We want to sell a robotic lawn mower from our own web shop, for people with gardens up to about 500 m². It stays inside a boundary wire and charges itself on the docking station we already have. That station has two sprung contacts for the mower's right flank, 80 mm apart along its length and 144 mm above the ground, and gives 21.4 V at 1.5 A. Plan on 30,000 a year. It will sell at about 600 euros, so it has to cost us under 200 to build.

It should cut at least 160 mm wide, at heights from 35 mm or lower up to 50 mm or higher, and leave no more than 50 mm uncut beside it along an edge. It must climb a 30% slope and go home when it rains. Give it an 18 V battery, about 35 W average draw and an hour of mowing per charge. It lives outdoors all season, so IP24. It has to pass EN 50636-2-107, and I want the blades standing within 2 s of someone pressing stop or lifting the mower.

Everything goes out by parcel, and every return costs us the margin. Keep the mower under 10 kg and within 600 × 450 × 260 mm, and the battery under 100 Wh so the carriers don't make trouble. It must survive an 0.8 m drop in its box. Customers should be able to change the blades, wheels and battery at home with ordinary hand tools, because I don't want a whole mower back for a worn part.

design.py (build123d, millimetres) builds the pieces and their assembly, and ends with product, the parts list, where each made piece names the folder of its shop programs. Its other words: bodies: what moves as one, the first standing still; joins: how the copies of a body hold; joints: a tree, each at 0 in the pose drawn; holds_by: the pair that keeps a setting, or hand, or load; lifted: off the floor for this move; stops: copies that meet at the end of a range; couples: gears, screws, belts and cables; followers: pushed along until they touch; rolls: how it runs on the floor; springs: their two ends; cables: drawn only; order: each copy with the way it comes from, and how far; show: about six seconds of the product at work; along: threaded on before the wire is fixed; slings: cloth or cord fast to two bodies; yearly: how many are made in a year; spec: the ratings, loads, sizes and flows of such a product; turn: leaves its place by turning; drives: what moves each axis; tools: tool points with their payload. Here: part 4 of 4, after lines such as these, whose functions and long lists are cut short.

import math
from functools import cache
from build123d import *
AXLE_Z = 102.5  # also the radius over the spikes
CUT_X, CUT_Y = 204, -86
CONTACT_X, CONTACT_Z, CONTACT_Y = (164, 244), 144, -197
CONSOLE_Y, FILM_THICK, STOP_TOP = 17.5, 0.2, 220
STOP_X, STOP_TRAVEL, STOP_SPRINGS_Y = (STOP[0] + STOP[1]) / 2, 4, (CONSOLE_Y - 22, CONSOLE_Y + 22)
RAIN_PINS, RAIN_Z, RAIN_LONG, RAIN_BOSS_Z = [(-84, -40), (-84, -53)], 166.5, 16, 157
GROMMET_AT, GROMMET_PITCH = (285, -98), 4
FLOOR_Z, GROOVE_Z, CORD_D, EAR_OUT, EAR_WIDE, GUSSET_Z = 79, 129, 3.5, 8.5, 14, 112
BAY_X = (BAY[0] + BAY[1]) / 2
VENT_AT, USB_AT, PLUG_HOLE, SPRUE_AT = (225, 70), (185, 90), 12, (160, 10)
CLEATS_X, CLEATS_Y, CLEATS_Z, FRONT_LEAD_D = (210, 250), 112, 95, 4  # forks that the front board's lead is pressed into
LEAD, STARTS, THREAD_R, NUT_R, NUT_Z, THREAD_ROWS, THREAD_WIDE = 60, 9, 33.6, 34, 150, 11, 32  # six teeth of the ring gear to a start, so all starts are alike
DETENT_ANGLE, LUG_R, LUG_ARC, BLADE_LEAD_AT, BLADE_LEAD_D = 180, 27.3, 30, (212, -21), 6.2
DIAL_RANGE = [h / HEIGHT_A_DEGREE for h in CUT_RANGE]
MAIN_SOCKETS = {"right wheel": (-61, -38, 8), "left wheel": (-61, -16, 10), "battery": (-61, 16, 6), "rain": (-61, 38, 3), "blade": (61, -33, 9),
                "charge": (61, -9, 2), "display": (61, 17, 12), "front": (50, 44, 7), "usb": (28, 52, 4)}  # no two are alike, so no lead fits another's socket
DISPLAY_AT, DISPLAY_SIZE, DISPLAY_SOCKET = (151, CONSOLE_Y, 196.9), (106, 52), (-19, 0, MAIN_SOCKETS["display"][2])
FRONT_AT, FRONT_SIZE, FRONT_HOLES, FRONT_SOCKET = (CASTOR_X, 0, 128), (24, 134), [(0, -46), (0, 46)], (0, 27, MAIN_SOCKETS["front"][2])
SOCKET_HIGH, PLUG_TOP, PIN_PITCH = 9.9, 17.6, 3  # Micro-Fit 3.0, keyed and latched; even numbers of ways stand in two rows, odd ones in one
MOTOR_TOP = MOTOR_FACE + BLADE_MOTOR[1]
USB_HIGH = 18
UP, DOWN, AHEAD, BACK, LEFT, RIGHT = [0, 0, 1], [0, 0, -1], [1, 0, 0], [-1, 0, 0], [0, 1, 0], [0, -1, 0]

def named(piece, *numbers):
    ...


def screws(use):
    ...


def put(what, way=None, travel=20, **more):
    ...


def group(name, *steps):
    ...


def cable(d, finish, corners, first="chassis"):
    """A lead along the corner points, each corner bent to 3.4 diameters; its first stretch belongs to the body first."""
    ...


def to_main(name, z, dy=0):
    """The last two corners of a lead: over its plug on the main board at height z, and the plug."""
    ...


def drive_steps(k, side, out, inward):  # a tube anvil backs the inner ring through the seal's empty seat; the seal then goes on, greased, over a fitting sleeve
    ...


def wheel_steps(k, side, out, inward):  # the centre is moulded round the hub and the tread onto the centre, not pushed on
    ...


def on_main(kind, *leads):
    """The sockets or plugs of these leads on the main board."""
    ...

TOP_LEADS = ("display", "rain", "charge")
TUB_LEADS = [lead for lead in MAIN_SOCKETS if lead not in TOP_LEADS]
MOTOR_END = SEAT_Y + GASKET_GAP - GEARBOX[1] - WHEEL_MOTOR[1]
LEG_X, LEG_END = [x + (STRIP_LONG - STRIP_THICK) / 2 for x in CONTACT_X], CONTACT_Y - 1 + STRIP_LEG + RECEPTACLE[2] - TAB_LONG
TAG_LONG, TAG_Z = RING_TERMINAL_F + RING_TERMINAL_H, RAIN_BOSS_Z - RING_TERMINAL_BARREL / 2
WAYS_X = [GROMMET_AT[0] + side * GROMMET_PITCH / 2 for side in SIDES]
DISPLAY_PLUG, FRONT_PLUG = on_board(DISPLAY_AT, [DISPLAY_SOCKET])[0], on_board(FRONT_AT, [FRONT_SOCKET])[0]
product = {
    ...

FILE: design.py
    # Rails: 18 V from the battery, on two pins each way, through a 10 A fuse (2 A in mowing, 6.6 A with all motors at their rating; the processor limits the sum to 8 A).
    #   Behind it each branch has its own fuse: 3.15 A for each wheel bridge, 3 A for charging, 1 A for the logic.
    #   21.4 V 1.5 A from the charging strips through a diode and the charge switch, so the strips are dead off the station;
    #   5 V 1 A from a step-down converter, for the display board and the motors' Hall sensors; 3.3 V 0.4 A from a regulator, for processor, radio, amplifiers and front board.
    # On and off: a latch feeds the converter from the battery or from the strips. The ON/OFF key or the station closes it and the processor holds it,
    #   so a mower that is off draws under 0.1 mA, and one with a flat pack wakes and charges when it is docked.
    # Wheel motors (1.3 A, 2.5 A peak) and blade motor (4 A, 7 A peak): a three-phase bridge each on the main board; one eight-core lead carries three phases and five Hall wires.
    # Stop button: two Hall switches on the display board, which its magnet holds closed at rest; either one opening takes the supply off all three bridges by wire.
    # Lift: a Hall switch on the front board. After 0.1 s it takes the supply off the blade bridge alone, so the wheels can back off an obstacle; the processor stops them if it lasts.
    #   The three lines also reach the processor. Each is high only while its switch is closed, so a lost magnet, supply, ground or plug stops the mower.
    # Brake: a relay that is held open by the blade bridge's supply. Without that supply it shorts the windings through 1 ohm, and the disc stands in about 1 s.
    #   Each wheel motor has a relay too, held open by the wheel bridges' supply. It shorts the windings outright, so that a stopped mower can only creep downhill.
    # Sounder: on the display board; it warns before the blade starts, and calls on a fault or theft.
    # Boundary coils: front board, lead along the left wall to two amplifiers. Rain pins: through a surge diode and a filter to the processor. USB: data only, to the radio module. There is no fan.
    # The display, rain and charge leads lie in loops and are 400 mm long or more inside the case, so that they are plugged in full view with the top raised.
    "cables": [
        cable(5, "black rubber", [(0, -MOTOR_END, AXLE_Z), (0, 18 - MOTOR_END, AXLE_Z), (0, 18 - MOTOR_END, 139), *to_main("right wheel", 139)]),
        cable(5, "black rubber", [(0, MOTOR_END, AXLE_Z), (0, MOTOR_END - 18, AXLE_Z), (0, MOTOR_END - 18, 139), *to_main("left wheel", 139)]),
        cable(BLADE_LEAD_D, "black rubber", [(CUT_X + 8, CUT_Y - 14, MOTOR_TOP), (CUT_X + 8, CUT_Y - 14, 196.5), (*BLADE_LEAD_AT, 196.5), (*BLADE_LEAD_AT, 99), (254, -2, 99), (254, -2, 143), *to_main("blade", 143)], "carriage"),
        cable(6, "red rubber", [(BAY_X + 9, 8, 140), (-24, 8, 140), (4, 50, 140), *to_main("battery", 140)]),
        cable(5.5, "grey rubber", [(*DISPLAY_PLUG, DISPLAY_AT[2] - PLUG_TOP), (*DISPLAY_PLUG, 143), (315, CONSOLE_Y, 143), (315, 80, 143), (235, 80, 143), (200, 51, 143), *to_main("display", 143)]),
        cable(FRONT_LEAD_D, "grey rubber", [(*FRONT_PLUG, FRONT_AT[2] - PLUG_TOP), (*FRONT_PLUG, CLEATS_Z), (300, 45, CLEATS_Z), (262, CLEATS_Y, CLEATS_Z), (190, CLEATS_Y, CLEATS_Z), (148, 110, 137), *to_main("front", 137)]),
        cable(3.5, "black rubber", [(*USB_AT, FLOOR_Z + USB_HIGH), (*USB_AT, 128), (150, 96, 128), *to_main("usb", 128)]),
        *[cable(1.6, "blue rubber", [(x + TAG_LONG, y, TAG_Z), (62 + s, y, TAG_Z), (62 + s, s - 20, TAG_Z), (s - 15, s - 20, TAG_Z), (s - 15, 85 - s, TAG_Z), *to_main("rain", TAG_Z, -s * PIN_PITCH)])
          for (x, y), s in zip(RAIN_PINS, (-1, 1))],
        cable(2, "red rubber", [(LEG_X[1], LEG_END, CONTACT_Z), (LEG_X[1], -162, CONTACT_Z), (LEG_X[1], -138, 168), (WAYS_X[1], GROMMET_AT[1], 168), (WAYS_X[1], GROMMET_AT[1], 124),
                                (WAYS_X[1], 102, 124), (233, 102, 124), (233, 26.2, 124), *to_main("charge", 124, 1.2)]),
        cable(2, "black rubber", [(LEG_X[0], LEG_END, CONTACT_Z), (LEG_X[0], -158, CONTACT_Z), (242, -158, CONTACT_Z), (250, -153, 155), (254, -135, 168), (WAYS_X[0], GROMMET_AT[1], 168),
                                  (WAYS_X[0], GROMMET_AT[1], 124), (WAYS_X[0], 98, 124), (237, 98, 124), (237, 23.8, 124), *to_main("charge", 124, -1.2)]),
    ],
    "order": [
        put("Tub-1"), put(named("Hatch insert", 1, 2, 3, 4), DOWN), put(["Castor sleeve-1", "Vent-1", "USB socket-1"], DOWN, 40), put("USB cap-1", DOWN),
        put("Battery terminal-1", UP, 25), put(screws("terminal"), UP),
        group("gear tray", put("Gear tray-1"), put("Detent spring-1", UP), put("Detent ball-1", UP), put("Pinion-1", UP, 25), put("Pinion clip-1", DOWN)),
        put("@gear tray", UP), put(screws("tray"), UP),
        group("motor unit", put("Motor cup-1"), put("Motor seal-1", UP, 130), put(["Blade motor-1", "Blade rotor-1"], UP, 130), put(named("Motor screw", 1, 2, 3), DOWN), put("Ring gear-1", UP, 30, lead=LEAD, at=[CUT_X, CUT_Y, NUT_Z])),
        put("@motor unit", UP, 110),  # with the ring gear run down onto the keys' heads and the pinion at its upper stop; drawn at a cut of 40
        *drive_steps(1, "right", RIGHT, LEFT), *drive_steps(2, "left", LEFT, RIGHT),
        group("castor", put("Castor fork-1"), put("Castor stem-1", UP), put("Magnet-2", UP), put("Castor wheel-1", DOWN, 45), put("Castor axle-1", RIGHT, 55), put("Axle clip-1", BACK, 12)),
        put("@castor", DOWN, 55), put("Stem clip-1", BACK, 15), put("Tower cap-1", UP, 30),
        group("main board", put("Main board-1"), put(on_main("Socket", *MAIN_SOCKETS), UP)),
        put("@main board", UP, 60), put(screws("main board"), UP), put(on_main("Plug", *TUB_LEADS), UP),
        group("front board", put("Front board-1"), put("Socket 7-2", DOWN), put("Plug 7-2", DOWN)), put("@front board", UP, 30), put(screws("front board"), UP),
        *wheel_steps(1, "right", RIGHT, LEFT), *wheel_steps(2, "left", LEFT, RIGHT),
        put("Seal cord-1", UP),
        group("top", put("Lid-1"), put(named("Rain seal", 1, 2), UP), put(named("Rain pin", 1, 2), UP),
              *[put([f"Rain tag-{k}", f"Rain tag sleeve-{k}"], DOWN) for k in (1, 2)], put(named("Rain nut", 1, 2), DOWN), put("Grommet-1", UP),
              group("display board", put("Display board-1"), put("Socket 12-2", DOWN)), put("@display board", DOWN, 75), put(screws("display board"), DOWN), put("Plug 12-2", DOWN),
              put(named("Stop spring", 1, 2), UP), group("stop button", put("Stop button-1"), put("Magnet-1", DOWN)), put("@stop button", UP),
              put("Console frame-1", UP, 25), put(named("Trim screw", 1, 2, 3, 4), DOWN), put("Display window-1", UP), put("Keypad film-1", UP), put("Round cover-1", UP), put(named("Trim screw", 5, 6), DOWN),
              group("body", put("Body-1"), group("contacts", put("Contact carrier-1"), put(named("Charging strip", 1, 2), RIGHT), put(named("Receptacle", 1, 2), LEFT, 30)),  # the strips are moulded in
                    put("@contacts", RIGHT, 50), put(screws("carrier"), LEFT), put("Nose band-1", DOWN, 65), put(screws("band"), DOWN, 65)),
              put("@body", UP, 205), put(screws("body"), UP), put("Hood-1", UP, 115), put(named("Hood screw", 1, 2, 3, 4, 5), DOWN)),
        put(on_main("Plug", *TOP_LEADS), UP),  # their loops let the top hang over the tub meanwhile
        put("@top", UP, 205), put(screws("rim"), DOWN), put("Wheel cover-1", DOWN, 110), put(screws("wheel cover"), DOWN), put("Underbody-1", DOWN, 85), put(screws("underbody"), DOWN),
        put("Spindle seal-1", UP), put("Dial-1", UP, 25), put(screws("dial"), UP), put("Scale ring-1", UP), put("Cap-3", UP),
        put("Bellows-1", DOWN, 60), put("Bellows retainer-1", DOWN, 60), put(screws("retainer"), DOWN), put("Blade shield-1", DOWN, 30), put(named("Cutter screw", 1, 2, 3), DOWN),
        group("disc", put("Blade disc-1"), put("Disc hub-1", UP), put(named("Blade insert", 1, 2, 3), DOWN), put(named("Blade", 1, 2, 3), DOWN), put(named("Blade screw", 1, 2, 3), DOWN)),
        put("@disc", DOWN, 35), put("Disc washer-1", DOWN), put("Cutter screw-4", DOWN), put("Edge guard-1", DOWN, 25), put(screws("guard"), DOWN),
        put("Battery-1", DOWN, 60), group("hatch", put("Battery hatch-1"), put("Battery pad-1", UP, 30), put("Hatch gasket-1", UP)), put("@hatch", DOWN, 30), put(named("Hatch screw", 1, 2, 3, 4), DOWN),
    ],
    "show": [
        {"move": {"dial": DIAL_RANGE[1]}, "seconds": 0.8},
        {"move": {"dial": -45}, "seconds": 0.8},
        {"move": {"roll": 550, "disc": 2160}, "seconds": 1.8, "steady": True},
        {"move": {"roll": 400, "disc": 2880, "castor.turn": 180}, "seconds": 0.8, "steady": True},
        {"move": {"roll": 750, "disc": 4320, "castor.turn": 0}, "seconds": 1.2, "steady": True},
        {"move": {"stop": STOP_TRAVEL}, "seconds": 0.3},
        {"move": {"stop": 0}, "seconds": 0.3},
    ],
    "spec": {"size": [542, 401, 236], "grams": 8970, "volts": 18, "watts": 35, "ip": 24, "run_hours": 1},
}
